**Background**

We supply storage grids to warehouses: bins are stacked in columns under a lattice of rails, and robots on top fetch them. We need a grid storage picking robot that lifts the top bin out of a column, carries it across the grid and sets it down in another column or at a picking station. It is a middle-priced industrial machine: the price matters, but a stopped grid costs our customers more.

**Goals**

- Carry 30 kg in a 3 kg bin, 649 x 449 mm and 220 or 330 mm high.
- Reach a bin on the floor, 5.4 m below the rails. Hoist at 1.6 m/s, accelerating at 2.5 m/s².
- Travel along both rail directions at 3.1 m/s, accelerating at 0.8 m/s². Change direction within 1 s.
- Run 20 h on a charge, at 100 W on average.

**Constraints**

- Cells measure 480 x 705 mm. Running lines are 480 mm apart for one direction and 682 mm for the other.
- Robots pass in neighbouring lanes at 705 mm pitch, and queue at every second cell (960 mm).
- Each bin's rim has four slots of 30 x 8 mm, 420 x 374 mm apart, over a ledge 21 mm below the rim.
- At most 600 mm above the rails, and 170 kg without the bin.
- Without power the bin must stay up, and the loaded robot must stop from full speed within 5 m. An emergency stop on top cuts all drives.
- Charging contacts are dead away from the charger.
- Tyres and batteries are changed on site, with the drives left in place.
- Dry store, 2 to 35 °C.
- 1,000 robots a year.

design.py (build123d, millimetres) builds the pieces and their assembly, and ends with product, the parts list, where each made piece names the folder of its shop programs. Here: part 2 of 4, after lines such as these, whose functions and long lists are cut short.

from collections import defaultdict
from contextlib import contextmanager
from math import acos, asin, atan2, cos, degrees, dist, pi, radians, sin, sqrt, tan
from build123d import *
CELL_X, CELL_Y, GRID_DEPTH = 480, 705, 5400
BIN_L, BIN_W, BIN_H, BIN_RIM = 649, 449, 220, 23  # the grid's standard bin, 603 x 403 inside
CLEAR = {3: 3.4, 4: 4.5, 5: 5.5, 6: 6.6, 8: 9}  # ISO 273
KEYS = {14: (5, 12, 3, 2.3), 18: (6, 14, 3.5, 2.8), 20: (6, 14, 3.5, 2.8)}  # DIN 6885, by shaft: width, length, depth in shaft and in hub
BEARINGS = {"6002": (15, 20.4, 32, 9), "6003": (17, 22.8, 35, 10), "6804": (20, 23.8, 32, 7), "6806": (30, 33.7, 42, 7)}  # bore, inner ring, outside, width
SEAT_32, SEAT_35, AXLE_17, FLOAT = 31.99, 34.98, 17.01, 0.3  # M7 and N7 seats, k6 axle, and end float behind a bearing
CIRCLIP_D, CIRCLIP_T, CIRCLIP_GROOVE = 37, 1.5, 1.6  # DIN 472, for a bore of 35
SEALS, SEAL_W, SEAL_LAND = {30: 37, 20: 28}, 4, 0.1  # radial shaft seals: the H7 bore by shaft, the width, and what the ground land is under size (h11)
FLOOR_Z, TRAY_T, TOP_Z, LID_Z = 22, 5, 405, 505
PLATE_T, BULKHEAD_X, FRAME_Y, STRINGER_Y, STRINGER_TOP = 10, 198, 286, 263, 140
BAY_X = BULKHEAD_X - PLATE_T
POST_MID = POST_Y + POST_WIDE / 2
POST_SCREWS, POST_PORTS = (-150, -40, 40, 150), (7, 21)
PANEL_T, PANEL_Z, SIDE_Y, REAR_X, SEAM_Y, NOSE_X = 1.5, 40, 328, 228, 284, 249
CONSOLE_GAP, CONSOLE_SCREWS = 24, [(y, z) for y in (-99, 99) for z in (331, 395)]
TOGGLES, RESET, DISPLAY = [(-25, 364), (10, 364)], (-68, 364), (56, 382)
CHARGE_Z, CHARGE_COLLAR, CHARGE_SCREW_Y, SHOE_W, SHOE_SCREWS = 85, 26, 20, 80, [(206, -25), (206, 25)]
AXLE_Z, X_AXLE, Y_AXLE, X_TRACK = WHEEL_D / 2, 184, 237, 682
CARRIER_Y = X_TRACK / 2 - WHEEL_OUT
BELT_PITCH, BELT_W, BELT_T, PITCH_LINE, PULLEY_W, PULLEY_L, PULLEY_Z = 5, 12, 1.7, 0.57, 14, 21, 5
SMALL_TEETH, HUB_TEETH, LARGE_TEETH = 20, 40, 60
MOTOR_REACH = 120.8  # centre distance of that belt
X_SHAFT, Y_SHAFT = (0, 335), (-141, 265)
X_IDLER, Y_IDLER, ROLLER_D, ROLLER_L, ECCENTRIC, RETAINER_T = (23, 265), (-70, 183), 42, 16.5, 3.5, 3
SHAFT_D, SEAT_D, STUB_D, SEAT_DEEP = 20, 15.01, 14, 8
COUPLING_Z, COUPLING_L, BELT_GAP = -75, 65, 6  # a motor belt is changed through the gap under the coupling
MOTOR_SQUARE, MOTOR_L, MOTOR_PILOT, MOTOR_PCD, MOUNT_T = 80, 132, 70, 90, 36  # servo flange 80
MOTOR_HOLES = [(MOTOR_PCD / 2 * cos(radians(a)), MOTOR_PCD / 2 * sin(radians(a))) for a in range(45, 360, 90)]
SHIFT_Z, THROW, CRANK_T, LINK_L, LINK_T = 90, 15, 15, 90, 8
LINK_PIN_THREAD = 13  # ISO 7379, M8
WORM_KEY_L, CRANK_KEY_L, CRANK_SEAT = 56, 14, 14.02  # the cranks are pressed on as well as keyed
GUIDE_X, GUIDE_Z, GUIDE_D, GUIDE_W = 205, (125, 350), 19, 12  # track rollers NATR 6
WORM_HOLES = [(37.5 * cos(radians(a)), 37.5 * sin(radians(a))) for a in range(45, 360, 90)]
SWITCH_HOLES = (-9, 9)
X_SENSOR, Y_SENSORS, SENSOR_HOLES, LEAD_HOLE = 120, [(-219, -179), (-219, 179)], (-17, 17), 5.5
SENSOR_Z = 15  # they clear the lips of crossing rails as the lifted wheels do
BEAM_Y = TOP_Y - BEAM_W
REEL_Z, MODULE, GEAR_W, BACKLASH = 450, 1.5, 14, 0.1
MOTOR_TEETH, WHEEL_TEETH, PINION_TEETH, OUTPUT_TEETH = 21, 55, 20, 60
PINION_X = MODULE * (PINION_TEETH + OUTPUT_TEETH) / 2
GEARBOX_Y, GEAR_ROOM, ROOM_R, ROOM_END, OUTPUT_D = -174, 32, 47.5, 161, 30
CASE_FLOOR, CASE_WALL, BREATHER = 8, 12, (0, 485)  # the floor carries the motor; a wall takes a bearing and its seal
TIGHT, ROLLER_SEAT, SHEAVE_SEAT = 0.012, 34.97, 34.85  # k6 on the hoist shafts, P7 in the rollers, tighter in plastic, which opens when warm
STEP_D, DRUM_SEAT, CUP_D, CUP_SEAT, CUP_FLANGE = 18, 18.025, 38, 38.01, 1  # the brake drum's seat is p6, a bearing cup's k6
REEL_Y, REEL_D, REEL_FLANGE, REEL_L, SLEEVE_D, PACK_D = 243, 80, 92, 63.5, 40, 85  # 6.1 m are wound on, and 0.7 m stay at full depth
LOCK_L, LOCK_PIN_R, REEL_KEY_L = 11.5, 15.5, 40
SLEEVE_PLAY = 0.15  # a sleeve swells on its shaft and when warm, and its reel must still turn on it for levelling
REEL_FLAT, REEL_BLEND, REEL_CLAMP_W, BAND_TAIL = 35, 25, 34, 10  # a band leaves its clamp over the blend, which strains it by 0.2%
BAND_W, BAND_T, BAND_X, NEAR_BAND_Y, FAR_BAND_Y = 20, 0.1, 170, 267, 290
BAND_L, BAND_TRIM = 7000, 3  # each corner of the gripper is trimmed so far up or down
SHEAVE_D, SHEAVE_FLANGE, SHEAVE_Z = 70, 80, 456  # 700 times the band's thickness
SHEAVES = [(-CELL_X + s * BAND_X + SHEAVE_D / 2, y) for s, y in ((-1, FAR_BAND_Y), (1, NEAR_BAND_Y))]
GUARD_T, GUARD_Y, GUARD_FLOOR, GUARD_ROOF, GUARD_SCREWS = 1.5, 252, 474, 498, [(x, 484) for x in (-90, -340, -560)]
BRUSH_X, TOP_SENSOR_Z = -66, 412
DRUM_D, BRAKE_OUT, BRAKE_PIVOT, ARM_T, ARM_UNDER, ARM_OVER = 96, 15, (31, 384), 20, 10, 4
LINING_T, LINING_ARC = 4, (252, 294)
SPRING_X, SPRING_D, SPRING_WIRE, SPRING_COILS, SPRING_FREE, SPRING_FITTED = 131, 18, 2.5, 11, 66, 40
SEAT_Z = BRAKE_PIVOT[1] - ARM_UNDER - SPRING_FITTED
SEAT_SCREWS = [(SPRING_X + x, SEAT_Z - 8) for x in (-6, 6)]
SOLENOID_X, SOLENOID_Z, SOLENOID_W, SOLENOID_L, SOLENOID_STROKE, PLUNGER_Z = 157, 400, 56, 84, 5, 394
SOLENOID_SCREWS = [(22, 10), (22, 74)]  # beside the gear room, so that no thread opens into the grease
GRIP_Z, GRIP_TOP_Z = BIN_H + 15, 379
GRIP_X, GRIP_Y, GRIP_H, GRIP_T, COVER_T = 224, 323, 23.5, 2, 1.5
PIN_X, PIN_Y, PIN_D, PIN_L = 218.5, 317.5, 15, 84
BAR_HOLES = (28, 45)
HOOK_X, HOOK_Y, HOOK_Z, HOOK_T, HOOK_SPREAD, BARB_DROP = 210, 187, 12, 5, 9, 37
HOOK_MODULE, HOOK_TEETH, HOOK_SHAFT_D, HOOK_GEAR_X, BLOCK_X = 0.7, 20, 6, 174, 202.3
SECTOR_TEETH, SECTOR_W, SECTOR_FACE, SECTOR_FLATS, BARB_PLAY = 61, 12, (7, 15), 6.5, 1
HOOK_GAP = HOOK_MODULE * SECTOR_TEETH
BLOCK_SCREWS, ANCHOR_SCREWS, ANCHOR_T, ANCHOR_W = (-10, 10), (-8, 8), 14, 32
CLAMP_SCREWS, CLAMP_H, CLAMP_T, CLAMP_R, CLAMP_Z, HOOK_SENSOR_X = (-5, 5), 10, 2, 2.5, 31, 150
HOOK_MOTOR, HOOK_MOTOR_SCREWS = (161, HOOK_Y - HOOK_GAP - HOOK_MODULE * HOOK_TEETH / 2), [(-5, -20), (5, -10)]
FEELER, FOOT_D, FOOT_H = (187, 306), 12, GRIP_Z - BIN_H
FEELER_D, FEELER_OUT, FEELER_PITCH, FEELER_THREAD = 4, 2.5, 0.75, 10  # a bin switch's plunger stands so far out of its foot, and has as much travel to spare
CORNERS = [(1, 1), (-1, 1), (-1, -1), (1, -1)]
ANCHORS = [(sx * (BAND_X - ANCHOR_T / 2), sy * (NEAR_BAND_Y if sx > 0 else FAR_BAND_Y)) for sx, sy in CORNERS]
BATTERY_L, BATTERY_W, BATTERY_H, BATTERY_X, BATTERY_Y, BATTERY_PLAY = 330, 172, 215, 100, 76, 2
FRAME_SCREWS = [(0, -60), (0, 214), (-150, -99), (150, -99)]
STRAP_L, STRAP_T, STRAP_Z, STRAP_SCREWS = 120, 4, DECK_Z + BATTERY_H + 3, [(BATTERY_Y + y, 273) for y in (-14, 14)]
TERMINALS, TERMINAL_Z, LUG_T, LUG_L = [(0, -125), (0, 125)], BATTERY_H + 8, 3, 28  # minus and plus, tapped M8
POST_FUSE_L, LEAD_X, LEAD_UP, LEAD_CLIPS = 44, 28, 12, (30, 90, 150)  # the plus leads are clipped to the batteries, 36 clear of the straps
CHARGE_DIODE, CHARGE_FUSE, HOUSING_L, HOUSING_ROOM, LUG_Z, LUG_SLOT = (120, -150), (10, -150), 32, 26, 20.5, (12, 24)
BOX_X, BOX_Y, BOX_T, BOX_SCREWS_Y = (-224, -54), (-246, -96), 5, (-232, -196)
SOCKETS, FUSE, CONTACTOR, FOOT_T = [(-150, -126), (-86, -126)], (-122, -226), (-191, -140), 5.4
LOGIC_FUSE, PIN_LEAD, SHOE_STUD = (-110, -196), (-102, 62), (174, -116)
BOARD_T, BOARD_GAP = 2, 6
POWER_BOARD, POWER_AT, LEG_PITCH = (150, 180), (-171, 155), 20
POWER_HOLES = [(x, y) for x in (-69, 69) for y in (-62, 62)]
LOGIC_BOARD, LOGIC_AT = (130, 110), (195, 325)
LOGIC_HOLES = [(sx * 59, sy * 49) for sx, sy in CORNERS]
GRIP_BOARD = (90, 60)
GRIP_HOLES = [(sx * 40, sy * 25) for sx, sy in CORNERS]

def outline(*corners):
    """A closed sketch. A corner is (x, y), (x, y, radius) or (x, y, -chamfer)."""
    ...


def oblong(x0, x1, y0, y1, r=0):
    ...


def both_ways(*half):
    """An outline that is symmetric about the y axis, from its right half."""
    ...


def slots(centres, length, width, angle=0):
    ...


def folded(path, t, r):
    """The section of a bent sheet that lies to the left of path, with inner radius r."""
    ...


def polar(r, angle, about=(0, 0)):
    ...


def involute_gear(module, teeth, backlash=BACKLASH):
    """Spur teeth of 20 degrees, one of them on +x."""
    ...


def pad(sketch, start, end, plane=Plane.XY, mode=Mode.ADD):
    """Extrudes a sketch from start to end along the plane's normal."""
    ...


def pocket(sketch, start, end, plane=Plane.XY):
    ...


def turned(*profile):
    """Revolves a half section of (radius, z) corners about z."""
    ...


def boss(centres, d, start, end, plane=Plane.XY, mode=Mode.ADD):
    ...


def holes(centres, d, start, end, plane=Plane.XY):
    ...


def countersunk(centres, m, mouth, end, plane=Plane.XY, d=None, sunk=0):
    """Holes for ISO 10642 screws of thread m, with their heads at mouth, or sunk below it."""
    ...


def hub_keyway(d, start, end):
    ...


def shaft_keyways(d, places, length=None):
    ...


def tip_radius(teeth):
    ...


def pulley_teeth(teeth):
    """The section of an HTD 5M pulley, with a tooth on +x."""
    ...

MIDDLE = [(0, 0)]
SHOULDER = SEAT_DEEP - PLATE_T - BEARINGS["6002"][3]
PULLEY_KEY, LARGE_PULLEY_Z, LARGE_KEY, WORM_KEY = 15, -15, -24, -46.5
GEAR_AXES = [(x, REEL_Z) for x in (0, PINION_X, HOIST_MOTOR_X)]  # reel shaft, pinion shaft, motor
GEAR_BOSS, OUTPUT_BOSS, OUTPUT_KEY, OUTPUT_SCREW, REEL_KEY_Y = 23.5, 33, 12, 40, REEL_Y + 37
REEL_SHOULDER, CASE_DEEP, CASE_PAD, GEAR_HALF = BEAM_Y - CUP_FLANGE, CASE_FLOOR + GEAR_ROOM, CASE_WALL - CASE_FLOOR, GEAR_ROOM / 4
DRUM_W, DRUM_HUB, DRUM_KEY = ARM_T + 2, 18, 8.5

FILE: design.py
def make_reel_shaft():
    """Bright bar h9, stepped at each end for a reel's sleeve and a bearing."""
    half = [(SHAFT_D / 2, REEL_Y + LOCK_L, -0.3), (STEP_D / 2, REEL_Y + LOCK_L), (STEP_D / 2, REEL_SHOULDER, -0.3), (SEAT_D / 2, REEL_SHOULDER),
            (SEAT_D / 2, REEL_SHOULDER + 9, -0.5), (0, REEL_SHOULDER + 9)]
    with BuildPart() as shaft:
        turned(*half, *[(c[0], -c[1], *c[2:]) for c in reversed(half)])
        shaft_keyways(SHAFT_D, [-GEARBOX_Y - CASE_FLOOR - 3 * GEAR_HALF + OUTPUT_KEY], REEL_KEY_L)
        shaft_keyways(STEP_D, (-REEL_KEY_Y, REEL_KEY_Y), REEL_KEY_L)
    return shaft.part


def make_bearing_cup():
    """Pressed into a side beam's wall, it takes a 6002 bearing over its whole width. The flange locates it; the press is light, so that the seat keeps its size."""
    r, floor = CUP_SEAT / 2, 9 + FLOAT - CUP_FLANGE
    with BuildPart() as cup:
        turned((SEAT_32 / 2, -CUP_FLANGE, -0.5), (r + 1.5, -CUP_FLANGE), (r + 1.5, 0), (r, 0), (r, floor + 2, -0.8), (13, floor + 2), (13, floor), (SEAT_32 / 2, floor))
    return cup.part


LOCK_PINS = [polar(LOCK_PIN_R, angle) for angle in range(45, 360, 90)]


def make_reel_sleeve():
    """Insulates a reel, which is live, from the shaft."""
    bore, r, end = STEP_D / 2 - 0.04, (SLEEVE_D - SLEEVE_PLAY) / 2, REEL_L
    with BuildPart() as sleeve:
        turned((bore, LOCK_L, -0.3), (r, LOCK_L), (r, end, -0.5), (bore, end))
        hub_keyway(STEP_D, 0, REEL_L)
        holes(LOCK_PINS, 4, LOCK_L, LOCK_L + 15)
    return sleeve.part


def make_lock_ring():
    """Pinned to the sleeve and clear of the shaft, it takes the set screws by which a reel is levelled and locked."""
    r = SLEEVE_D / 2 - 0.02
    with BuildPart() as lock:
        turned((11.5, 0), (r, 0, -0.5), (r, LOCK_L, -0.5), (11.5, LOCK_L))
        holes(LOCK_PINS, 4, 0, LOCK_L)
        hub_keyway(SHAFT_D, 0, LOCK_L)  # it slides on over the key, and stands clear of it
    return lock.part


TRACKS, TRACK_W = (NEAR_BAND_Y - REEL_Y, FAR_BAND_Y - REEL_Y), BAND_W + 1
REEL_SCREWS = [(z + v, 0) for z in TRACKS for v in CLAMP_SCREWS]


def reel_core(lift=0):
    """The section of a band track, or of what lies so far over it: round, with a flat at +y that is blended into it both ways."""
    with BuildSketch(mode=Mode.PRIVATE) as sketch:
        Circle(REEL_D / 2 + lift)
        split(bisect_by=Plane.ZX.offset(REEL_FLAT + lift), keep=Keep.BOTTOM)
        fillet(sketch.vertices().group_by(Axis.Y)[-1], REEL_BLEND + lift)
    return sketch.sketch


def make_reel():
    """Two band tracks, each with a flat on which the band's end is clamped below the first turn; the wide outer flange is the slip ring."""
    hub, flange = SLEEVE_D / 2 + 8, REEL_FLANGE / 2
    with BuildPart() as reel:
        turned((SLEEVE_D / 2, 0, -0.5), (hub, 0, -0.5), (hub, LOCK_L), (flange, LOCK_L), (flange, REEL_L), (SLEEVE_D / 2, REEL_L, -3))
        with BuildSketch(*[Plane.XY.offset(z) for z in TRACKS]):
            Circle(flange)
            add(reel_core(), mode=Mode.SUBTRACT)
        extrude(amount=TRACK_W / 2, both=True, mode=Mode.SUBTRACT)
        holes([(0, 5.5)], 6, 0, hub, Plane.YZ)
        holes([(5.5, 0)], 6, -hub, 0, Plane.ZX)
        holes(REEL_SCREWS, 3, REEL_FLAT - 9, REEL_FLAT, Plane.ZX)
    return reel.part


REEL_CLAMP_SINK = 0.2  # the screws' heads lie so far under the crown of the clamp


def make_reel_clamp():
    """An extruded segment that presses a band's end on the reel's flat, and makes the core round again for the turns over it."""
    half, core, under = REEL_CLAMP_W / 2, REEL_D / 2, REEL_FLAT + BAND_T
    with BuildPart() as clamp:
        with BuildSketch() as section:
            Circle(core)
            add(oblong(-half, half, under, REEL_D), mode=Mode.INTERSECT)
            fillet(section.vertices(), 0.5)
        extrude(amount=BAND_W / 2, both=True)
        countersunk([(z, 0) for z in CLAMP_SCREWS], 3, core, under, Plane.ZX, sunk=REEL_CLAMP_SINK)
    return clamp.part


def make_sheave():
    """Its bearing lies between a shoulder and a circlip DIN 472, 35 x 1.5."""
    r, flange, seat, half = SHEAVE_D / 2, SHEAVE_FLANGE / 2, SHEAVE_SEAT / 2, BAND_W / 2 + 0.5
    with BuildPart() as sheave:
        turned((seat, -half - 2, -0.5), (flange, -half - 2), (flange, -half), (r, -half), (r, half), (flange, half), (flange, half + 2),
               (15, half + 2), (15, 5), (seat, 5), (seat, -5), (CIRCLIP_D / 2, -5), (CIRCLIP_D / 2, -5 - CIRCLIP_GROOVE), (seat, -5 - CIRCLIP_GROOVE))
    return sheave.part


def make_far_band_guard():
    """Keeps the live bands off the frame when they go slack. Its roof lies 0.5 over the flanges of reel and sheaves, and keeps them in their tracks."""
    (far, _), (near, _) = SHEAVES
    front, rear, room = far - 25, 3 - REEL_FLANGE / 2, SHEAVE_FLANGE / 2
    with BuildPart() as guard:
        pad(folded([(GUARD_Y, GUARD_FLOOR), (BEAM_Y, GUARD_FLOOR), (BEAM_Y, GUARD_ROOF), (GUARD_Y, GUARD_ROOF)], GUARD_T, GUARD_T), far + room, rear, Plane.YZ)
        pad(oblong(front, 20, GUARD_Y, BEAM_Y - 5, 2), GUARD_ROOF - GUARD_T, GUARD_ROOF)
        pocket(oblong(front, near + room, REEL_Y, FAR_BAND_Y - BAND_W / 2 + 1, 3), GUARD_FLOOR, GUARD_FLOOR + GUARD_T)
        pocket(slots([(-BULKHEAD_X - sum(POST_PORTS) / 2, POST_MID)], POST_PORTS[1] - POST_PORTS[0], 12), GUARD_FLOOR, GUARD_ROOF)  # way to the post's screws
        holes(GUARD_SCREWS, CLEAR[4], -BEAM_Y, GUARD_T - BEAM_Y, Plane.XZ)
    return guard.part


def make_near_band_guard():
    far = make_far_band_guard()
    with BuildPart() as guard:
        mirror(far, Plane.XZ)
    return guard.part


def sheave_axle(band_y):
    seat = BEAM_Y - band_y - 5
    with BuildPart() as axle:
        turned((CLEAR[6] / 2, 0), (11, 0), (11, seat), (AXLE_17 / 2, seat), (AXLE_17 / 2, seat + 10, -0.5), (CLEAR[6] / 2, seat + 10))
    return axle.part


def make_short_sheave_axle():
    return sheave_axle(FAR_BAND_Y)


def make_long_sheave_axle():
    return sheave_axle(NEAR_BAND_Y)


def make_brake_drum():
    """z = 0 at the shaft's shoulder."""
    r = DRUM_D / 2
    with BuildPart() as drum:
        turned((STEP_D / 2, 0, -0.3), (r, 0, -0.5), (r, -DRUM_W, -0.5), (r - 6, -DRUM_W), (r - 6, -DRUM_HUB), (STEP_D / 2, -DRUM_HUB))
        hub_keyway(STEP_D, -DRUM_W, 0)
    return drum.part


def make_brake_arm():
    """Its shoe is hollowed to the drum, so that the whole lining bears from new."""
    x, z = BRAKE_PIVOT
    end = SOLENOID_X - x + 8
    with BuildPart() as arm:
        pad(outline((-11, -ARM_UNDER, 6), (end, -ARM_UNDER, 3), (end, ARM_OVER, 3), (58, ARM_OVER, 4), (52, 22), (10, 22), (-11, 10, 6)), -ARM_T / 2, ARM_T / 2)
        holes([(PINION_X - x, REEL_Z - z)], DRUM_D + 2 * LINING_T, -ARM_T, ARM_T)
        holes(MIDDLE, 12, -ARM_T, ARM_T)
        holes([(0, SPRING_X - x)], 6, -ARM_UNDER, ARM_OVER, Plane.ZX)
        holes([(0, SOLENOID_X - x)], 4, -ARM_UNDER, ARM_OVER, Plane.ZX)
    return arm.part


def make_brake_pivot():
    collar, end = BRAKE_OUT - ARM_T / 2 - 0.3, BRAKE_OUT + ARM_T / 2 + 0.3
    with BuildPart() as pivot:
        turned((CLEAR[6] / 2, 0), (11, 0), (11, collar), (4.99, collar), (4.99, end, -0.5), (CLEAR[6] / 2, end))
    return pivot.part


def make_spring_seat():
    """The spring stands at the origin, along y."""
    with BuildPart() as seat:
        pad(oblong(-12, 12, -14, 3), -12, BRAKE_OUT)
        holes(MIDDLE, SPRING_D + 1, 0, 3, Plane.ZX)
        holes([(x - SPRING_X, z - SEAT_Z) for x, z in SEAT_SCREWS], CLEAR[4], -12, BRAKE_OUT)
    return seat.part


def make_brake_spring():
    return ring(SPRING_D - 2 * SPRING_WIRE, SPRING_D, SPRING_FITTED)


# Gripper


def on_diagonals(reach):
    """The four points that lie so far inward from the guides."""
    return [(sx * (PIN_X - reach / sqrt(2)), sy * (PIN_Y - reach / sqrt(2))) for sx, sy in CORNERS]


BLOCK_HOLES = [(sx * BLOCK_X, sy * HOOK_Y + y) for sx, sy in CORNERS for y in BLOCK_SCREWS]
ANCHOR_HOLES = [(x, y + v) for x, y in ANCHORS for v in ANCHOR_SCREWS]
HOOK_SENSOR_HOLES = [(s * HOOK_SENSOR_X, s * (HOOK_Y + HOOK_GAP / 2) + y) for s in (-1, 1) for y in BLOCK_SCREWS]
HOOK_MOTOR_HOLES = [(s * (HOOK_MOTOR[0] + x), s * (HOOK_MOTOR[1] + y)) for s in (-1, 1) for x, y in HOOK_MOTOR_SCREWS]


def make_gripper_tray():
    notch = 15
    with BuildPart() as tray:
        for half, reach, plane in ((GRIP_X, GRIP_Y - notch, Plane.XZ), (GRIP_Y, GRIP_X - notch, Plane.YZ)):
            pad(folded([(-half, GRIP_H), (-half, 0), (half, 0), (half, GRIP_H)], GRIP_T, 2), -reach, reach, plane)
        for sx, sy in CORNERS:
            pocket(oblong(sx * HOOK_X - 3.5, sx * HOOK_X + 3.5, sy * HOOK_Y - 23, sy * HOOK_Y + 23, 1), 0, GRIP_T)
        holes([p for reach in BAR_HOLES for p in on_diagonals(reach)] + BLOCK_HOLES + ANCHOR_HOLES + HOOK_MOTOR_HOLES + HOOK_SENSOR_HOLES, CLEAR[4], 0, GRIP_T)
        holes([(sx * FEELER[0], sy * FEELER[1]) for sx, sy in CORNERS], 8.4, 0, GRIP_T)
        holes(GRIP_HOLES, 4.2, 0, GRIP_T)
    return tray.part


def make_gripper_cover():
    with BuildPart() as cover:
        pad(oblong(-PIN_X - PIN_D / 2, PIN_X + PIN_D / 2, -PIN_Y - PIN_D / 2, PIN_Y + PIN_D / 2, PIN_D / 2), 0, COVER_T)
        for x, y in ANCHORS:
            pocket(oblong(x - 19, x + 19, y - ANCHOR_W / 2 - 2, y + ANCHOR_W / 2 + 2, 2), 0, COVER_T)
        holes(on_diagonals(BAR_HOLES[1]), CLEAR[4], 0, COVER_T)
    return cover.part


def make_corner_bar():
    with BuildPart() as bar:
        pad(slots([(BAR_HOLES[1] / 2, 0)], BAR_HOLES[1], PIN_D), 0, GRIP_H - GRIP_T)
        holes(MIDDLE, 8, 0, GRIP_H)
        holes([(x, 0) for x in BAR_HOLES], 4, 0, GRIP_H)
    return bar.part


def make_guide():
    r = PIN_D / 2
    with BuildPart() as guide:
        turned((0, 0), (r, 0), (r, -57, 60), (2.5, -PIN_L, 2), (0, -PIN_L))
        holes(MIDDLE, 8, -20, 0)
    return guide.part


def make_foot():
    """The gripper lands on four of these. A bin switch is screwed in from above, through the tray, and only its plunger reaches the bin."""
    bore = FEELER_D / 2 + 0.25
    with BuildPart() as foot:
        turned((bore, 0), (FOOT_D / 2, 0, -0.3), (FOOT_D / 2, -FOOT_H, 1.5), (bore, -FOOT_H))
        holes(MIDDLE, 8, -FEELER_THREAD, 0)
    return foot.part


def make_hook_blade():
    """Half of a split hook, hanging shut, with its pivot at the origin. Spread, the barb lies level and inside the pivot, so the load pulls it in."""
    back, lean = 0.2 - HOOK_GAP / 2, radians(HOOK_SPREAD)
    x = back + 6.8
    neck = -(HOOK_Z + BARB_DROP + x * sin(lean)) / cos(lean)
    with BuildPart() as blade:
        pad(outline((back, -4, 3), (back, neck - 7, 1), (x + 4, neck - 7, 2), (x + 6.5, neck - 4, 2), (x + 6.5, neck - 6.5 * tan(lean)), (x, neck),
                    (x + 6.8, -10), (-3, -6.5), (7, -6.5, 4), (7, 6.5, 4), (-10, 6.5, 3)), -HOOK_T / 2, HOOK_T / 2)
        holes(MIDDLE, HOOK_SHAFT_D, -HOOK_T, HOOK_T)
        holes(MIDDLE, 2, -7, 7, Plane.ZX)
    return blade.part


def make_hook_shaft():
    end = HOOK_X + HOOK_T / 2 + 1
    with BuildPart() as shaft:
        boss(MIDDLE, HOOK_SHAFT_D, -end, end)
        holes([(z, 0) for z in (-HOOK_X, HOOK_GEAR_X + 3.5, HOOK_X)], 2, -4, 4, Plane.ZX)
    return shaft.part


def make_hook_gear():
    with BuildPart() as gear:
        pad(involute_gear(HOOK_MODULE, HOOK_TEETH), 7, 17)
        boss(MIDDLE, 12, 0, 7)
        holes(MIDDLE, 6, 0, 17)
        holes([(0, 3.5)], 4, 0, 6, Plane.YZ)
    return gear.part


def make_hook_sector():
    """With its odd count of teeth it has a tooth at one end and a gap at the other. Just past full spread it stops on the tray, still in mesh."""
    with BuildPart() as sector:
        pad(involute_gear(HOOK_MODULE, SECTOR_TEETH), *SECTOR_FACE)
        boss(MIDDLE, 14, 0, SECTOR_FACE[0])
        for s in (-1, 1):
            pocket(oblong(-HOOK_GAP, HOOK_GAP, s * SECTOR_W / 2, s * HOOK_GAP), SECTOR_FLATS, SECTOR_FACE[1])
        holes(MIDDLE, HOOK_SHAFT_D, 0, SECTOR_FACE[1])
        holes([(3.5, 0)], 2, -SECTOR_W, SECTOR_W, Plane.ZX)
    return sector.part


def make_hook_block():
    with BuildPart() as block:
        pad(oblong(-30, 30, GRIP_T - HOOK_Z, 10), -5, 5)
        holes([(-HOOK_GAP / 2, 0), (HOOK_GAP / 2, 0)], 6.1, -5, 5)
        holes([(0, x) for x in BLOCK_SCREWS], 4, GRIP_T - HOOK_Z, 10, Plane.ZX)
    return block.part


def make_band_anchor():
    """A band's end slides in its slots, with clamps and screws. The gripper is levelled by them, standing on a flat bed with its bands drawn taut."""
    with BuildPart() as anchor:
        pad(oblong(-ANCHOR_T / 2, ANCHOR_T / 2, -ANCHOR_W / 2, ANCHOR_W / 2), GRIP_T, CLAMP_Z + BAND_TRIM + 7)
        holes([(0, y) for y in ANCHOR_SCREWS], 4, GRIP_T, 19)
        pocket(slots([(y, CLAMP_Z) for y in CLAMP_SCREWS], 2 * BAND_TRIM, CLEAR[4], 90), -ANCHOR_T / 2, ANCHOR_T / 2, Plane.YZ)
    return anchor.part


def make_band_clamp():
    """One presses a band's end on its anchor, and one lies under the nuts. Both screws pass through holes in the band."""
    with BuildPart() as clamp:
        pad(oblong(-BAND_W / 2, BAND_W / 2, -CLAMP_H / 2, CLAMP_H / 2, CLAMP_R), 0, CLAMP_T)
        holes([(x, 0) for x in CLAMP_SCREWS], CLEAR[4], 0, CLAMP_T)
    return clamp.part


# Supply and boards


def make_battery_frame():
    web, (near, far) = BATTERY_X - BATTERY_W / 2 - BATTERY_PLAY, [BATTERY_Y + s * (BATTERY_L / 2 + BATTERY_PLAY) for s in (-1, 1)]
    with BuildPart() as frame:
        pad(both_ways((170, near - 15, 2), (170, near, 2), (web, near, 2), (web, far, 2), (170, far, 2), (170, far + 9, 2)), 0, TRAY_T)
        holes(FRAME_SCREWS, CLEAR[4], 0, TRAY_T)
    return frame.part


def make_battery_strap():
    """Pressed down on its battery and screwed to the bulkhead from inside the bay, so only the lid comes off for a change of batteries."""
    with BuildPart() as strap:
        pad(folded([(0, 42), (0, 0), (STRAP_L, 0)], STRAP_T, 4), -25, 25, Plane.XZ)
        pocket(slots([(y - BATTERY_Y, z - STRAP_Z) for y, z in STRAP_SCREWS], 5, CLEAR[5], 90), 0, STRAP_T, Plane.YZ)
    return strap.part


SOCKET_HOLES, FUSE_HOLES, CONTACTOR_HOLES = [(-9.5, -6), (9.5, -6)], [(-44, 0), (44, 0)], [(0, -34), (0, 34)]
BOX_HOLES = [(x + u, y + v) for (x, y), pattern in zip([*SOCKETS, FUSE, CONTACTOR, LOGIC_FUSE], (SOCKET_HOLES, SOCKET_HOLES, FUSE_HOLES, CONTACTOR_HOLES, MIDDLE))
             for u, v in pattern]
CHARGE_HOLES = [(x + u, y + v) for x, y in (CHARGE_DIODE, CHARGE_FUSE) for u, v in FUSE_HOLES]


def make_fuse_box():
    with BuildPart() as box:
        pad(folded([(BOX_X[0], 45), (BOX_X[0], 0), (BOX_X[1], 0), (BOX_X[1], 45)], BOX_T, 7), -BOX_Y[1], -BOX_Y[0], Plane.XZ)
        holes([(-BAY_X - PLATE_T / 2, y) for y in BOX_SCREWS_Y], CLEAR[5], 0, BOX_T)
        holes(BOX_HOLES, 4, 0, BOX_T)
    return box.part


DISPLAY_HOLES = [(-27, 0), (27, 0)]


def make_control_panel():
    with BuildPart() as panel:
        pad(oblong(-106, 106, 324, TOP_Z - 2, 3), 0, PANEL_T)
        pocket(oblong(DISPLAY[0] - 20, DISPLAY[0] + 20, DISPLAY[1] - 9, DISPLAY[1] + 9, 1), 0, PANEL_T)
        holes([(DISPLAY[0] + x, DISPLAY[1] + y) for x, y in DISPLAY_HOLES], CLEAR[3], 0, PANEL_T)
        holes(CONSOLE_SCREWS, CLEAR[4], 0, PANEL_T)
        holes([*TOGGLES, RESET], 12.2, 0, PANEL_T)
    return panel.part

def make_charge_housing():
    """Hollow from the back for the pin's two nuts, which clamp the lead's lug between them."""
    with BuildPart() as housing:
        turned((11, 0), (25, 0), (25, 4), (15, 4), (15, HOUSING_L, -1), (4.1, HOUSING_L), (4.1, HOUSING_ROOM), (11, HOUSING_ROOM))
        holes([(s * CHARGE_SCREW_Y, 0) for s in (-1, 1)], CLEAR[4], 0, 4)
        pocket(oblong(-LUG_SLOT[0] / 2, LUG_SLOT[0] / 2, 0, 25), 0, LUG_SLOT[1])
    return housing.part


def make_charge_pin():
    with BuildPart() as pin:
        turned((0, -20), (4, -20, -0.8), (4, -3), (3.1, -3), (3.1, 0), (CHARGE_COLLAR / 2, 0), (CHARGE_COLLAR / 2, 3, -1), (5, 3), (5, 14, 4), (0, 14))
    return pin.part


def make_charge_shoe():
    """The charger's minus contact. Its tail reaches a stud, which also bonds the chassis."""
    x, y = SHOE_STUD
    with BuildPart() as shoe:
        pad(folded([(BULKHEAD_X, -2), (REAR_X + 2, -2), (REAR_X + 2, 16)], 2, 2), -SHOE_W / 2, SHOE_W / 2, Plane.XZ)
        pad(outline((BULKHEAD_X, -SHOE_W / 2), (BULKHEAD_X, 20 - SHOE_W / 2), (x - 10, 20 - SHOE_W / 2, 8), (x - 10, y - 10, 8), (x + 10, y - 10, 8),
                    (x + 10, -SHOE_W / 2, 4)), -2, 0)
        holes(SHOE_SCREWS, CLEAR[4], -2, 0)
        holes([SHOE_STUD], CLEAR[5], -2, 0)
    return shoe.part


def bare_board(size, screws, d):
    with BuildPart() as board:
        pad(oblong(-size[0] / 2, size[0] / 2, -size[1] / 2, size[1] / 2), 0, BOARD_T)
        holes(screws, d, 0, BOARD_T)
    return board.part


def make_power_board():
    return bare_board(POWER_BOARD, POWER_HOLES, 4.3)


def make_processor_board():
    return bare_board(LOGIC_BOARD, LOGIC_HOLES, 4.3)


def make_gripper_board():
    return bare_board(GRIP_BOARD, GRIP_HOLES, 3.2)


# Bought parts


def ring(bore, outside, length):
    with BuildPart() as part:
        turned((bore / 2, 0), (outside / 2, 0), (outside / 2, length), (bore / 2, length))
    return part.part


def hexagon(across):
    return outline(*[polar(across / sqrt(3), a) for a in range(0, 360, 60)])


def make_screw(kind, m, length):
    r = m / 2
    tip = [(0, -length), (r, -length, -0.1 * m)]
    with BuildPart() as screw:
        if kind == "Cap":  # ISO 4762
            head, top = {4: 3.5, 5: 4.25, 6: 5}[m], m
            turned(*tip, (r, 0), (head, 0), (head, top, -0.08 * m), (0, top))
        elif kind == "Button":  # ISO 7380
            head, top = min(0.95 * m, 7), 0.55 * m
            turned(*tip, (r, 0), (head, 0), (head, 0.15 * top), (0.75 * head, 0.7 * top), (0.42 * head, top), (0, top))
        elif kind == "Countersunk":  # ISO 10642
            top = 0
            turned(*tip, (r, -0.62 * m), (1.12 * m, 0), (0, 0))
        else:  # ISO 4026
            top = 0
            turned(*tip, (r, 0), (0, 0))
        pocket(hexagon({"Cap": m - 1, "Set": r}.get(kind, {3: 2, 4: 2.5, 5: 3, 6: 4, 8: 5}[m])), top - 0.4 * m, top)
    return screw.part


def make_shoulder_screw(length):  # ISO 7379
    with BuildPart() as screw:
        turned((0, -length - LINK_PIN_THREAD), (4, -length - LINK_PIN_THREAD, -0.8), (4, -length), (4.98, -length), (4.98, 0), (8, 0), (8, 7, -0.6), (0, 7))
        pocket(hexagon(5), 3, 7)
    return screw.part


def make_inner_ring(size):
    bore, shoulder, _, width = BEARINGS[size]
    with BuildPart() as part:
        turned((bore / 2, 0, -0.3), (shoulder / 2, 0), (shoulder / 2, width), (bore / 2, width, -0.3))
    return part.part


def make_outer_ring(size):
    _, shoulder, outside, width = BEARINGS[size]
    with BuildPart() as part:
        turned((shoulder / 2 + 0.25, 0), (outside / 2, 0, -0.3), (outside / 2, width, -0.3), (shoulder / 2 + 0.25, width))
    return part.part


def make_key(d, length=None):
    """A parallel key, lying in a shaft about z."""
    width, usual, deep, _ = KEYS[d]
    with BuildPart() as key:
        pad(slots(MIDDLE, (length or usual) - width, width), d / 2 - deep, d / 2 - deep + width, Plane.ZX)
    return key.part


def make_crank_key():
    width, _, deep, _ = KEYS[STUB_D]
    with BuildPart() as key:
        pad(oblong(-width / 2, width / 2, STUB_D / 2 - deep, STUB_D / 2 - deep + width), -CRANK_KEY_L / 2, CRANK_KEY_L / 2)
    return key.part


def make_roller_core():
    with BuildPart() as core:
        turned((3, 0), (7, 0), (7, 1.5), (5, 1.5), (5, GUIDE_W - 1.5), (7, GUIDE_W - 1.5), (7, GUIDE_W), (3, GUIDE_W))
    return core.part


def make_guide_roller():
    with BuildPart() as roller:
        turned((7.1, 0.5), (GUIDE_D / 2, 0.5, -0.3), (GUIDE_D / 2, GUIDE_W - 0.5, -0.3), (7.1, GUIDE_W - 0.5), (7.1, GUIDE_W - 1.55), (5.02, GUIDE_W - 1.55),
               (5.02, 1.55), (7.1, 1.55))
    return roller.part


def make_circlip():
    with BuildPart() as clip:
        turned((15.1, 0), (CIRCLIP_D / 2, 0), (CIRCLIP_D / 2, CIRCLIP_T), (15.1, CIRCLIP_T))
        pocket(oblong(0, 19, -4, 4), 0, CIRCLIP_T)
        holes([polar(16.3, angle) for angle in (-22, 22)], 1.5, 0, CIRCLIP_T)
    return clip.part


def make_pulley(teeth, bore, hub_end, flanged):
    with BuildPart() as pulley:
        pad(pulley_teeth(teeth), 0, PULLEY_W)
        for z in (-1, PULLEY_W) if flanged else ():
            boss(MIDDLE, 36, z, z + 1)
        boss(MIDDLE, bore + 12, PULLEY_W, hub_end)
        holes(MIDDLE, bore, -1, hub_end)
        hub_keyway(bore, -1, hub_end)
        holes([(0, hub_end - 3.5)], 4, 0, bore / 2 + 6, Plane.YZ)
    return pulley.part


def make_coupling():
    half, heads = COUPLING_L / 2, [(15, z) for z in (-24, -8, 8, 24)]
    with BuildPart() as coupling:
        turned((SHAFT_D / 2, -half, -0.5), (21, -half, -1), (21, half, -1), (SHAFT_D / 2, half, -0.5))
        pocket(oblong(-0.8, 0.8, 0, 21), -half, half)
        holes(heads, 9.5, 4, 21, Plane.YZ)
        boss(heads, 5, -4, 4, Plane.YZ)
        boss(heads, 8.5, 4, 9, Plane.YZ)
    return coupling.part


def belt_line(wheels, out):
    """The area that a belt shuts in, out from its inner face. Wheels are (x, y, radius), anticlockwise; one on its back has a negative radius."""
    wheels = [(x, y, r + out) for x, y, r in wheels]
    pairs = list(zip(wheels, wheels[1:] + wheels[:1]))
    normals = [degrees(atan2(b[1] - a[1], b[0] - a[0]) - asin((b[2] - a[2]) / dist(a[:2], b[:2]))) - 90 for a, b in pairs]
    with BuildSketch(mode=Mode.PRIVATE) as sketch:
        with BuildLine():
            for (a, b), on, off in zip(pairs, normals, normals[1:] + normals[:1]):
                wrap = (off - on) % 360 - 360 * (b[2] < 0)
                Line(polar(a[2], on, a), polar(b[2], on, b))
                ThreePointArc(*[polar(b[2], on + wrap * k / 2, b) for k in range(3)])
        make_face()
    return sketch.sketch


def make_belt(wheels):
    with BuildPart() as belt:
        pad(belt_line(wheels, BELT_T), -BELT_W / 2, BELT_W / 2)
        pocket(belt_line(wheels, 0), -BELT_W / 2, BELT_W / 2)
    return belt.part


def make_wheel_belt(axle, idler, shaft):
    hub = tip_radius(HUB_TEETH)
    return make_belt([(-axle, AXLE_Z, hub), (axle, AXLE_Z, hub), (*idler, -ROLLER_D / 2 - BELT_T), (*shaft, tip_radius(SMALL_TEETH))])


def make_motor_belt():
    return make_belt([(0, 0, tip_radius(SMALL_TEETH)), (0, MOTOR_REACH, tip_radius(LARGE_TEETH))])


def make_band():
    half = BAND_W / 2
    with BuildPart() as band:
        pad(reel_core(BAND_T), -half, half)
        pocket(oblong(BAND_TAIL, REEL_D, 0, REEL_D), -half, half)
        turned((REEL_D / 2, -half), (PACK_D / 2, -half), (PACK_D / 2, half), (REEL_D / 2, half))
        pocket(reel_core(), -half, half)
        holes([(z, 0) for z in CLAMP_SCREWS], CLEAR[3], REEL_FLAT, REEL_FLAT + BAND_T, Plane.ZX)
    return band.part


def make_shaft_seal(d):
    """Its back lies at z = 0, and its lip points to the grease at -z."""
    r, lip = SEALS[d] / 2 + 0.05, d / 2 - 0.25
    with BuildPart() as seal:
        turned((r, 0), (r, -SEAL_W, -0.3), (r - 1, -SEAL_W), (r - 1, -1), (lip + 1.4, -1), (lip + 1.2, -3.4), (lip + 0.6, -3.4), (lip, -2.7), (lip + 0.6, -1), (lip + 0.6, 0))
    return seal.part


def make_end_cap():
    """A rubber-covered steel cup that shuts a seal's bore. Its back lies at z = 0."""
    r = SEALS[SHAFT_D] / 2 + 0.05
    with BuildPart() as cap:
        turned((0, 0), (r, 0), (r, -SEAL_W, -0.3), (r - 1.2, -SEAL_W), (r - 1.2, -1.2), (0, -1.2))
    return cap.part


def make_breather():
    with BuildPart() as plug:
        turned((0, -8), (4, -8, -0.8), (4, 0), (5, 0), (5, 9, 2), (0, 9))
        pad(hexagon(12), 0, 4)
        holes(MIDDLE, 3, -8, 7)
        holes([(0, 5.5)], 1.5, -5, 5, Plane.YZ)
    return plug.part


def make_motor_stator(brake=0):
    """Flange at z = 0, encoder cap at the far end; the sockets for power, brake and encoder are on +y."""
    half, length = MOTOR_SQUARE / 2, MOTOR_L + brake
    with BuildPart() as motor:
        pad(oblong(-half, half, -half, half, 6), -12, 0)
        pad(oblong(-half, half, -half, half, -18), 22 - length, -12)
        boss(MIDDLE, 74, -length, 22 - length)
        boss(MIDDLE, MOTOR_PILOT - 0.04, 0, 3)
        boss([(40 - MOTOR_L, 0)], 22, 0, half + 14, Plane.ZX)
        boss([(11 - z, 0) for z in {MOTOR_L, length}], 14, 0, half + 10, Plane.ZX)
        holes(MIDDLE, 44.2, -100, -14)
        holes(MIDDLE, STUB_D + 0.1, -14, 3)
        holes(MOTOR_HOLES, 5, -12, 0)
    return motor.part


def make_motor_rotor():
    key = make_key(STUB_D)
    with BuildPart() as rotor:
        turned((0, -99.9), (22, -99.9), (22, -14.1), (STUB_D / 2, -14.1), (STUB_D / 2, 35, -0.5), (0, 35))
        with Locations((0, 0, 22)):
            add(key)
    return rotor.part


def make_shift_gearmotor():
    """Worm box of 40 centres with a hollow shaft; its flange is at z = 0, its motor lies along x."""
    with BuildPart() as case:
        pad(oblong(-50, 50, -50, 72, 10), -70, 0)
        boss([(40, -35)], 56, 50, 70, Plane.YZ)
        pad(oblong(10, 70, -65, -5, -8), 70, 182, Plane.YZ)
        boss([(-35, 130), (-35, 168)], 14, 70, 80, Plane.ZX)
        holes(MIDDLE, 40, -2, 0)
        holes(MIDDLE, 30.1, -70, 0)
        holes(MIDDLE, 64.2, -45, -25)
        holes(WORM_HOLES, 6, -12, 0)
    return case.part


def make_shift_output():
    with BuildPart() as sleeve:
        boss(MIDDLE, 30, -70, -3)
        boss(MIDDLE, 64, -44.9, -25.1)
        holes(MIDDLE, SHAFT_D, -70, 0)
        hub_keyway(SHAFT_D, -70, 0)
    return sleeve.part


def make_hook_gearmotor():
    """Its output lies along x, through the origin."""
    with BuildPart() as case:
        pad(oblong(-11, 11, -26, 10, 2), -10, 10)
        boss(MIDDLE, 19, -60, -26, Plane.ZX)
        holes(MIDDLE, 6.1, 0, 11, Plane.YZ)
        holes(MIDDLE, 12.2, -6, 4, Plane.YZ)
        holes(HOOK_MOTOR_SCREWS, 4, -10, -2)
    return case.part


def make_hook_output():
    with BuildPart() as shaft:
        boss(MIDDLE, 6, 0, 30, Plane.YZ)
        boss(MIDDLE, 12, -5.9, 3.9, Plane.YZ)
    return shaft.part


def make_hook_sensor():
    """Its rotor lies along z, on a hook shaft."""
    with BuildPart() as case:
        pad(oblong(-15, 15, GRIP_T - HOOK_Z, 10, 1), -5, 5)
        holes(MIDDLE, 9.1, -5, 5)
        holes(MIDDLE, 13.2, -2, 2)
        holes([(0, x) for x in BLOCK_SCREWS], 4, GRIP_T - HOOK_Z, -2, Plane.ZX)
    return case.part


def make_hook_sensor_rotor():
    with BuildPart() as rotor:
        boss(MIDDLE, 9, -5, 5)
        boss(MIDDLE, 13, -1.9, 1.9)
        holes(MIDDLE, HOOK_SHAFT_D - 0.02, -5, 5)
    return rotor.part


def make_solenoid():
    with BuildPart() as frame:
        pad(oblong(-SOLENOID_W / 2, SOLENOID_W / 2, 0, SOLENOID_L, 2), -BRAKE_OUT, BRAKE_OUT)
        holes(MIDDLE, 6.1, 0, 28, Plane.ZX)
        holes(MIDDLE, 21.1, 28, 74 + SOLENOID_STROKE, Plane.ZX)
        countersunk(SOLENOID_SCREWS, 4, -BRAKE_OUT, BRAKE_OUT)
    return frame.part


def make_plunger():
    tip, core = PLUNGER_Z - SOLENOID_Z, 28 + SOLENOID_STROKE
    with BuildPart() as plunger:
        turned((0, tip), (3, tip, -0.5), (3, core), (10.5, core), (10.5, core + 46), (0, core + 46))
    return plunger.part


def make_brake_lining():
    with BuildPart() as lining:
        turned((DRUM_D / 2, -ARM_T / 2), (DRUM_D / 2 + LINING_T, -ARM_T / 2), (DRUM_D / 2 + LINING_T, ARM_T / 2), (DRUM_D / 2, ARM_T / 2))
        pad(outline((0, 0), *[polar(DRUM_D, angle) for angle in LINING_ARC]), -ARM_T, ARM_T, mode=Mode.INTERSECT)
    return lining.part


def make_block(length, width, height):
    with BuildPart() as block:
        pad(oblong(-length / 2, length / 2, -width / 2, width / 2), 0, height)
    return block.part


def make_battery():
    x, y = BATTERY_W / 2, BATTERY_L / 2
    with BuildPart() as battery:
        pad(oblong(-x, x, -y, y, 6), 0, BATTERY_H)
        boss(TERMINALS, 22, BATTERY_H, TERMINAL_Z)
        holes(TERMINALS, 8, TERMINAL_Z - 16, TERMINAL_Z)
        boss([(50, s * v) for s in (-1, 1) for v in (45, 85, 125)], 18, BATTERY_H, BATTERY_H + 2)
        for s in (-1, 1):  # carrying handles
            pad(folded([(55, BATTERY_H), (55, BATTERY_H + 32), (-55, BATTERY_H + 32), (-55, BATTERY_H)], 6, 6), s * (y - 20), s * (y - 6), Plane.XZ)
    return battery.part


def make_post_fuse():
    """Its tongue lies on the post; the lead is bolted on under its cover, and leaves at +x."""
    with BuildPart() as holder:
        pad(slots([(10, 0)], 20, 20), 0, LUG_T)
        pad(oblong(13, POST_FUSE_L, -12, 12, 3), -6, 20)
        holes(MIDDLE, 8.4, 0, LUG_T)
    return holder.part


def make_battery_lug():
    """Its barrel points to +x."""
    with BuildPart() as lug:
        pad(slots([(3, 0)], 6, 16), 0, LUG_T)
        boss([(0, BATTERY_H + LEAD_UP - TERMINAL_Z)], 10, 12, LUG_L, Plane.YZ)
        holes(MIDDLE, 8.4, 0, LUG_T)
    return lug.part


def make_battery_socket():
    with BuildPart() as socket:
        pad(oblong(-18.5, 18.5, -24, 24, 1), 0, 16)
        pocket(oblong(-16, 16, 8, 24), 3, 13)
        holes(SOCKET_HOLES, CLEAR[4], 0, 16)
        holes(SOCKET_HOLES, 9, FOOT_T, 16)
    return socket.part


def make_battery_plug():
    with BuildPart() as plug:
        pad(oblong(-18.5, 18.5, 24, 56, 1), 0, 16)
        pad(oblong(-16, 16, 8, 24), 3, 13)
    return plug.part


def make_fuse():
    with BuildPart() as holder:
        pad(oblong(-50, 50, -14, 14, 4), 0, FOOT_T)
        pad(oblong(-37, 37, -14, 14, 2), 5, 18)
        pad(oblong(-14, 14, -10, 10, 2), 18, 28)
        boss([(-25.4, 0), (25.4, 0)], 13, 18, 30)
        holes(FUSE_HOLES, CLEAR[4], 0, FOOT_T)
    return holder.part


def make_charge_diode():
    with BuildPart() as module:
        pad(oblong(-50, 50, -14, 14, 4), 0, FOOT_T)
        pad(oblong(-37, 37, -14, 14, 2), 5, 20)
        boss([(-25.4, 0), (25.4, 0)], 13, 20, 30)
        holes(FUSE_HOLES, CLEAR[4], 0, FOOT_T)
    return module.part


def make_cable_lug():
    """Its barrel points to +y."""
    with BuildPart() as lug:
        boss(MIDDLE, 15, 0, 1.5)
        pad(oblong(-3, 3, 0, 12), 0, 1.5)
        boss([(-1, 0)], 7.5, 11, 24, Plane.ZX)
        holes(MIDDLE, 8.4, 0, 1.5)
    return lug.part


def make_logic_fuse():
    with BuildPart() as holder:
        pad(oblong(-6, 26, -6, 6, 2), 0, FOOT_T)
        pad(oblong(6, 26, -6, 6, 2), 0, 22)
        holes(MIDDLE, CLEAR[4], 0, FOOT_T)
    return holder.part


def make_contactor():
    with BuildPart() as contactor:
        pad(oblong(-20, 20, -40, 40, 6), 0, FOOT_T)
        pad(oblong(-20, 20, -27, 27, 6), 5, 42)
        boss([(0, -14), (0, 14)], 13, 42, 54)
        holes(CONTACTOR_HOLES, CLEAR[4], 0, FOOT_T)
    return contactor.part


def make_cable_bush(d, wall):
    r = d / 2 - 0.1
    with BuildPart() as bush:
        turned((r - 1.2, -wall - 2), (r - 0.3, -wall - 2), (r + 0.6, -wall), (r, -wall), (r, 0), (r + 1.5, 0), (r + 1.5, 1.5), (r - 1.2, 1.5, 1))
        for angle in (0, 60, 120):
            pocket(slots(MIDDLE, d + 4, 1.5, angle), -wall - 2, -1)
    return bush.part


def make_cable_clip(d, height):
    """The cable runs along x."""
    with BuildPart() as clip:
        pad(oblong(-10, 10, -6, 6, 1), 0, 1)
        pad(oblong(-4, 4, -2, 2), 0, height)
        boss([(0, height)], d + 2, -4, 4, Plane.YZ)
        holes([(0, height)], d, -4, 4, Plane.YZ)
        pocket(oblong(-4, 4, -0.5, 0.5), height, height + d)
    return clip.part


def make_track_sensor():
    with BuildPart() as sensor:
        pad(oblong(-22, 22, -5, 5, 2), -3, 0)
        pad(both_ways((11, SENSOR_Z - FLOOR_Z, 3.5), (11, -3)), -5, 5, Plane.XZ)
        pocket(oblong(-11, 11, SENSOR_Z - FLOOR_Z, -3), -0.25, 0.25, Plane.XZ)  # the seam between its two shells
        pad(both_ways((10.5, SENSOR_Z - FLOOR_Z + 0.5, 3), (10.5, -3)), -0.25, 0.25, Plane.XZ)
        holes([(x, 0) for x in SENSOR_HOLES], CLEAR[4], -3, 0)
    return sensor.part


def make_end_switch():
    with BuildPart() as switch:
        pad(oblong(-15, 15, -6, 6, 1), 0, 10)
        holes([(x, 0) for x in SWITCH_HOLES], CLEAR[4], 0, 10)
    return switch.part


def make_brush():
    with BuildPart() as holder:
        pad(oblong(-16, 16, -7, 7, 1), 0, 10)
        pad(oblong(REEL_FLANGE / 2 + BRUSH_X, -16, -4, 4), 2, 7)
        holes([(x, 0) for x in SWITCH_HOLES], CLEAR[4], 0, 10)
    return holder.part


def make_bin_switch():
    """Its collar bears at z = 0. It switches after 1 mm of its 5."""
    with BuildPart() as switch:
        turned((0, -FEELER_THREAD), (4, -FEELER_THREAD, -0.5), (4, 12), (0, 12))
        pad(hexagon(12), 0, 3)
        holes(MIDDLE, FEELER_D + 0.1, -FEELER_THREAD, 0)
        holes(MIDDLE, FEELER_D + 2, -FEELER_OUT, 3 + FEELER_OUT)
    return switch.part


def make_bin_plunger():
    r, tip = FEELER_D / 2, -GRIP_T - FOOT_H
    with BuildPart() as plunger:
        turned((0, tip), (r, tip, 1), (r, 0), (r + 0.95, 0), (r + 0.95, 3), (0, 3))
    return plunger.part


def make_stop_button():
    with BuildPart() as housing:
        turned((0, -40), (10, -40), (10, -12), (11, -12), (11, 0), (25, 0), (25, 1), (17.5, 7), (17.5, 22, 0.8), (15.7, 22), (15.7, 17),
               (6.05, 17), (6.05, 14), (9, 14), (9, 6), (0, 6))
    return housing.part


def make_stop_knob():
    """Its skirt sinks into the housing's collar; a seam runs round under the cap, which is dished in the middle."""
    with BuildPart() as knob:
        turned((0, 10), (8.9, 10), (8.9, 14), (6, 14), (6, 21), (15.5, 21), (15.5, 28.4), (14.9, 29), (15.5, 29.6), (15.5, 40, 8), (4, 40), (3.5, 39.4), (0, 39.4))
    return knob.part


def make_nut(m, across, height):
    with BuildPart() as nut:
        pad(hexagon(across), 0, height)
        holes(MIDDLE, m, 0, height)
    return nut.part


def make_antenna():
    with BuildPart() as antenna:
        turned((0, -8), (3, -8), (3, 0), (5, 0), (5, 16), (3.5, 20), (3, 40, 2.5), (0, 40))
    return antenna.part


def make_blanking_plug():
    with BuildPart() as plug:
        turned((0, -6), (3, -6), (3, 0), (6, 0), (6, 2, 1.5), (0, 2))
        pocket(hexagon(3), -1, 2)
    return plug.part


def make_toggle():
    with BuildPart() as switch:
        turned((0, 0), (6, 0), (6, 9, -0.5), (2, 9), (3, 24, 2.5), (0, 24))
        pad(oblong(-8, 8, -14, 14, 1), -18, 0)
    return switch.part


def make_reset_button():
    with BuildPart() as switch:
        turned((0, -18), (8, -18), (8, 0), (6, 0), (6, 7, -0.5), (4.5, 7), (4.5, 11, 1.5), (0, 11))
    return switch.part


def make_display():
    with BuildPart() as display:
        pad(oblong(-32, 32, -13, 13, 1), -10, 0)
        pad(oblong(-19.5, 19.5, -8.5, 8.5, 1), 0, PANEL_T)
        holes(DISPLAY_HOLES, 3, -7, 0)
    return display.part


def make_bin():
    x, y, ledge = BIN_W / 2, BIN_L / 2, GRIP_Z - BARB_DROP + BARB_PLAY
    with BuildPart() as box:
        with BuildSketch():
            Rectangle(BIN_W - 2 * BIN_RIM + 6, BIN_L - 2 * BIN_RIM + 6)
            with GridLocations(40, 0, 11, 1):
                Rectangle(4, BIN_L)
            with Locations(*[(0, s * v) for s in (-1, 1) for v in (22, 66, 110, 154, 220, 260, 300)]):
                Rectangle(BIN_W, 4)
        extrude(amount=BIN_H)
        pad(oblong(-x, x, -y, y), ledge, BIN_H)
        pad(oblong(-x, x, -y, y), 0, 4)
        pocket(oblong(BIN_RIM - x, x - BIN_RIM, BIN_RIM - y, y - BIN_RIM, 3), 4, BIN_H)
        for sx, sy in CORNERS:
            pocket(oblong(sx * (PIN_X - 9), sx * (x + 9), sy * (PIN_Y - 9), sy * (y + 9), 8), 0, BIN_H)
            pocket(oblong(sx * HOOK_X - 4, sx * HOOK_X + 4, sy * HOOK_Y - 15, sy * HOOK_Y + 15), ledge, BIN_H)
    return box.part


# The robot is put together below, step by step. Each step records its copies' places, body, joins and way in.

places, bodies, joins, joints, couples, order = defaultdict(list), defaultdict(list, chassis=[]), [], [], [], []
screw_sizes, benches = {}, [order]
UP, DOWN, FLIP = (0, 0, 1), (0, 0, -1), Rot(0, 180, 0)


def upright(origin, outward):
    """The frame of an upright face: x along it, y up, z outward."""
    return Plane(origin, x_dir=Vector(UP).cross(Vector(outward)), z_dir=outward).location


def out(place, sense=1):
    return [round(sense * v, 6) for v in place.z_axis.direction]


def spot(place):
    return [round(v, 3) for v in place.position]


def copy(piece, place, body="chassis"):
    places[piece].append(place)
    bodies[body].append(f"{piece}-{len(places[piece])}")
    return bodies[body][-1]


def step(names, way, travel):
    how = {"in_place": way} if isinstance(way, str) else {"from": list(way), "travel": travel} if benches[-1] else {}
    benches[-1].append({"put": names, **how})
    return names


def put(piece, place, body="chassis", way=None, travel=40):
    """Fits one copy; it comes from its own +z unless a way is given."""
    return step([copy(piece, place, body)], way or out(place), travel)[0]


@contextmanager
def built_aside(name, way, travel):
    benches.append([])
    yield
    steps = benches.pop()
    benches[-1] += [{"group": name, "steps": steps}, {"put": ["@" + name], "from": list(way), "travel": travel}]


def screws(kind, m, length, frame, centres=MIDDLE, z=0, body="chassis", sense=1, name=None, travel=8):
    """Drives screws whose heads bear at z of the frame, from its +z side or, with sense -1, from the other. Threads in metal get threadlocker."""
    piece = name or f"{kind} screw M{m}x{length}"
    screw_sizes[piece] = (kind, m, length)
    turn = FLIP if sense < 0 else Location()
    return step([copy(piece, frame * Pos(x, y, z) * turn, body) for x, y in centres], out(frame, sense), length + travel)


def set_screw(hub, z, shaft_d, body, m=4, length=6):
    return screws("Set", m, length, hub * Pos(0, 0, z) * Rot(0, 90, 0), z=shaft_d / 2 + length, body=body)


def bearing(size, place, inner_body, outer_body, way):
    return step([copy(f"Inner ring {size}", place, inner_body), copy(f"Outer ring {size}", place, outer_body)], way, 45)


def key(d, place, body, piece=None):
    return put(piece or f"Key {KEYS[d][0]}", place, body, out(place * Rot(-90, 0, 0)), 8)


def press(*pairs):
    joins.extend([a, b, "press"] for a, b in pairs)


def grommet(piece, place, wall):
    joins.append([put(piece, place), wall, "snap"])


def clips(piece, face, centres, wall):
    joins.extend([name, wall, "glue"] for name in step([copy(piece, face * Pos(*at)) for at in centres], out(face), 40))


def hinge(name, on, place, sense=1, **more):
    joints.append({"name": name, "type": "hinge", "on": on, "moves": name, "at": spot(place), "axis": out(place, sense), **more})


def couple(follows, drive, follower, driver, **how):
    couples.append({"follows": follows, "drive": drive, "between": [follower, driver], **how})


WORLD = Location()
REAR, FRONT = upright((BULKHEAD_X, 0, 0), (1, 0, 0)), upright((-BULKHEAD_X, 0, 0), (-1, 0, 0))
NEAR, FAR = upright((0, -CARRIER_Y, 0), (0, -1, 0)), upright((0, CARRIER_Y, 0), (0, 1, 0))
SIDES, ENDS = ((NEAR, 1), (FAR, -1)), ((REAR, 1), (FRONT, -1))
STRINGER_Z, BEAM_Z = STRINGER_Y - CARRIER_Y, BEAM_Y - CARRIER_Y
GEARBOX = upright((0, GEARBOX_Y, 0), (0, -1, 0))
BRAKE = GEARBOX * Pos(0, 0, -CASE_DEEP - CASE_WALL - BRAKE_OUT)
GRIPPER = Pos(-CELL_X, 0, GRIP_Z)
POWER = upright((BOARD_GAP - BAY_X, *POWER_AT), (1, 0, 0))
LOGIC = REAR * Pos(*LOGIC_AT, BOARD_GAP)
CONSOLE = REAR * Pos(0, 0, CONSOLE_GAP)
WORM = NEAR * Pos(0, SHIFT_Z, STRINGER_Z - PLATE_T)
MOTORS = {
    "x": NEAR * Pos(*X_SHAFT, -PLATE_T - MOUNT_T) * Rot(0, 0, -90) * Pos(0, -MOTOR_REACH),
    "y": REAR * Pos(*Y_SHAFT, -PLATE_T - MOUNT_T) * Pos(0, -MOTOR_REACH),
    "hoist": GEARBOX * Pos(*GEAR_AXES[2]) * Rot(180, 0, 0),
}
PINION_ANGLE = 180 / PINION_TEETH  # each tooth stands in a gap
ROTOR_ANGLE = PINION_ANGLE * WHEEL_TEETH / MOTOR_TEETH
ON_STEP = Pos(0, (STEP_D - SHAFT_D) / 2)  # a key lies so much deeper on a shaft's step
MOTOR_PULLEY = Pos(0, 0, PLATE_T + MOUNT_T + LARGE_PULLEY_Z) * FLIP


def fit_wheel_plate(piece, face, reach, body):
    put(piece, face, body)
    centres = [(-reach, AXLE_Z), (reach, AXLE_Z)]
    step([copy("Stub axle", face * Pos(*at), body) for at in centres], out(face), 20)
    screws("Countersunk", 8, 20, face, centres, -PLATE_T, body, -1)


def fit_motor(axis, carrier):
    rotor, motor = f"{axis} rotor", MOTORS[axis]
    with built_aside(f"{axis} motor", out(motor, -1), 20):
        step([copy("Motor stator", motor, carrier), copy("Motor rotor", motor, rotor)], UP, 0)
        put("Small pulley", motor * MOTOR_PULLEY, rotor, out(motor))
        set_screw(motor * MOTOR_PULLEY, PULLEY_L - 3.5, STUB_D, rotor)
        belt = copy("Motor belt", motor * MOTOR_PULLEY * Pos(0, 0, PULLEY_W / 2), carrier)  # its wide end passes over the pulley's flange
        benches[-1].append({"put": [belt], "path": [out(motor * Rot(90, 0, 0), MOTOR_REACH), out(motor, 40)]})
        put("Motor mount", motor, carrier)
    screws("Button", 5, 55, motor, MOTOR_HOLES, MOUNT_T + PLATE_T, carrier)
    hinge(rotor, carrier, motor, -1)


def fit_board(piece, place, centres):
    step([copy("Board spacer", place * Pos(x, y, -BOARD_GAP)) for x, y in centres], out(place), 10)
    put(piece, place)
    screws("Button", 4, 16, place, centres, BOARD_T)


def fit_cross_shaft(axis, faces, centre, carrier, way):
    """Stub, coupling and shaft with the large pulley and both bearings. Gives the outer rings."""
    body, rings = f"{axis} shaft", []
    seat, other = [face * Pos(hand * centre[0], centre[1]) for face, hand in faces]
    with built_aside(f"{axis} cross shaft", way, 50):
        stub = put("Drive stub", seat, body)
        key(SHAFT_D, seat * Pos(0, 0, LARGE_KEY), body)
        pulley = seat * Pos(0, 0, LARGE_PULLEY_Z) * FLIP
        put("Large pulley", pulley, body, out(seat), 70)
        set_screw(pulley, 20.5, SHAFT_D, body)
        coupling = put("Coupling", seat * Pos(0, 0, COUPLING_Z), body, out(other))
        shaft = put(f"{axis.upper()} cross shaft", other, body)
        for end, place in ((stub, seat), (shaft, other)):
            inner, outer = bearing("6002", place * Pos(0, 0, SHOULDER), body, carrier, out(place))
            joins.append([coupling, end, "clamp"])
            press((inner, end))
            rings.append(outer)
    hinge(body, carrier, seat, -1)
    return rings
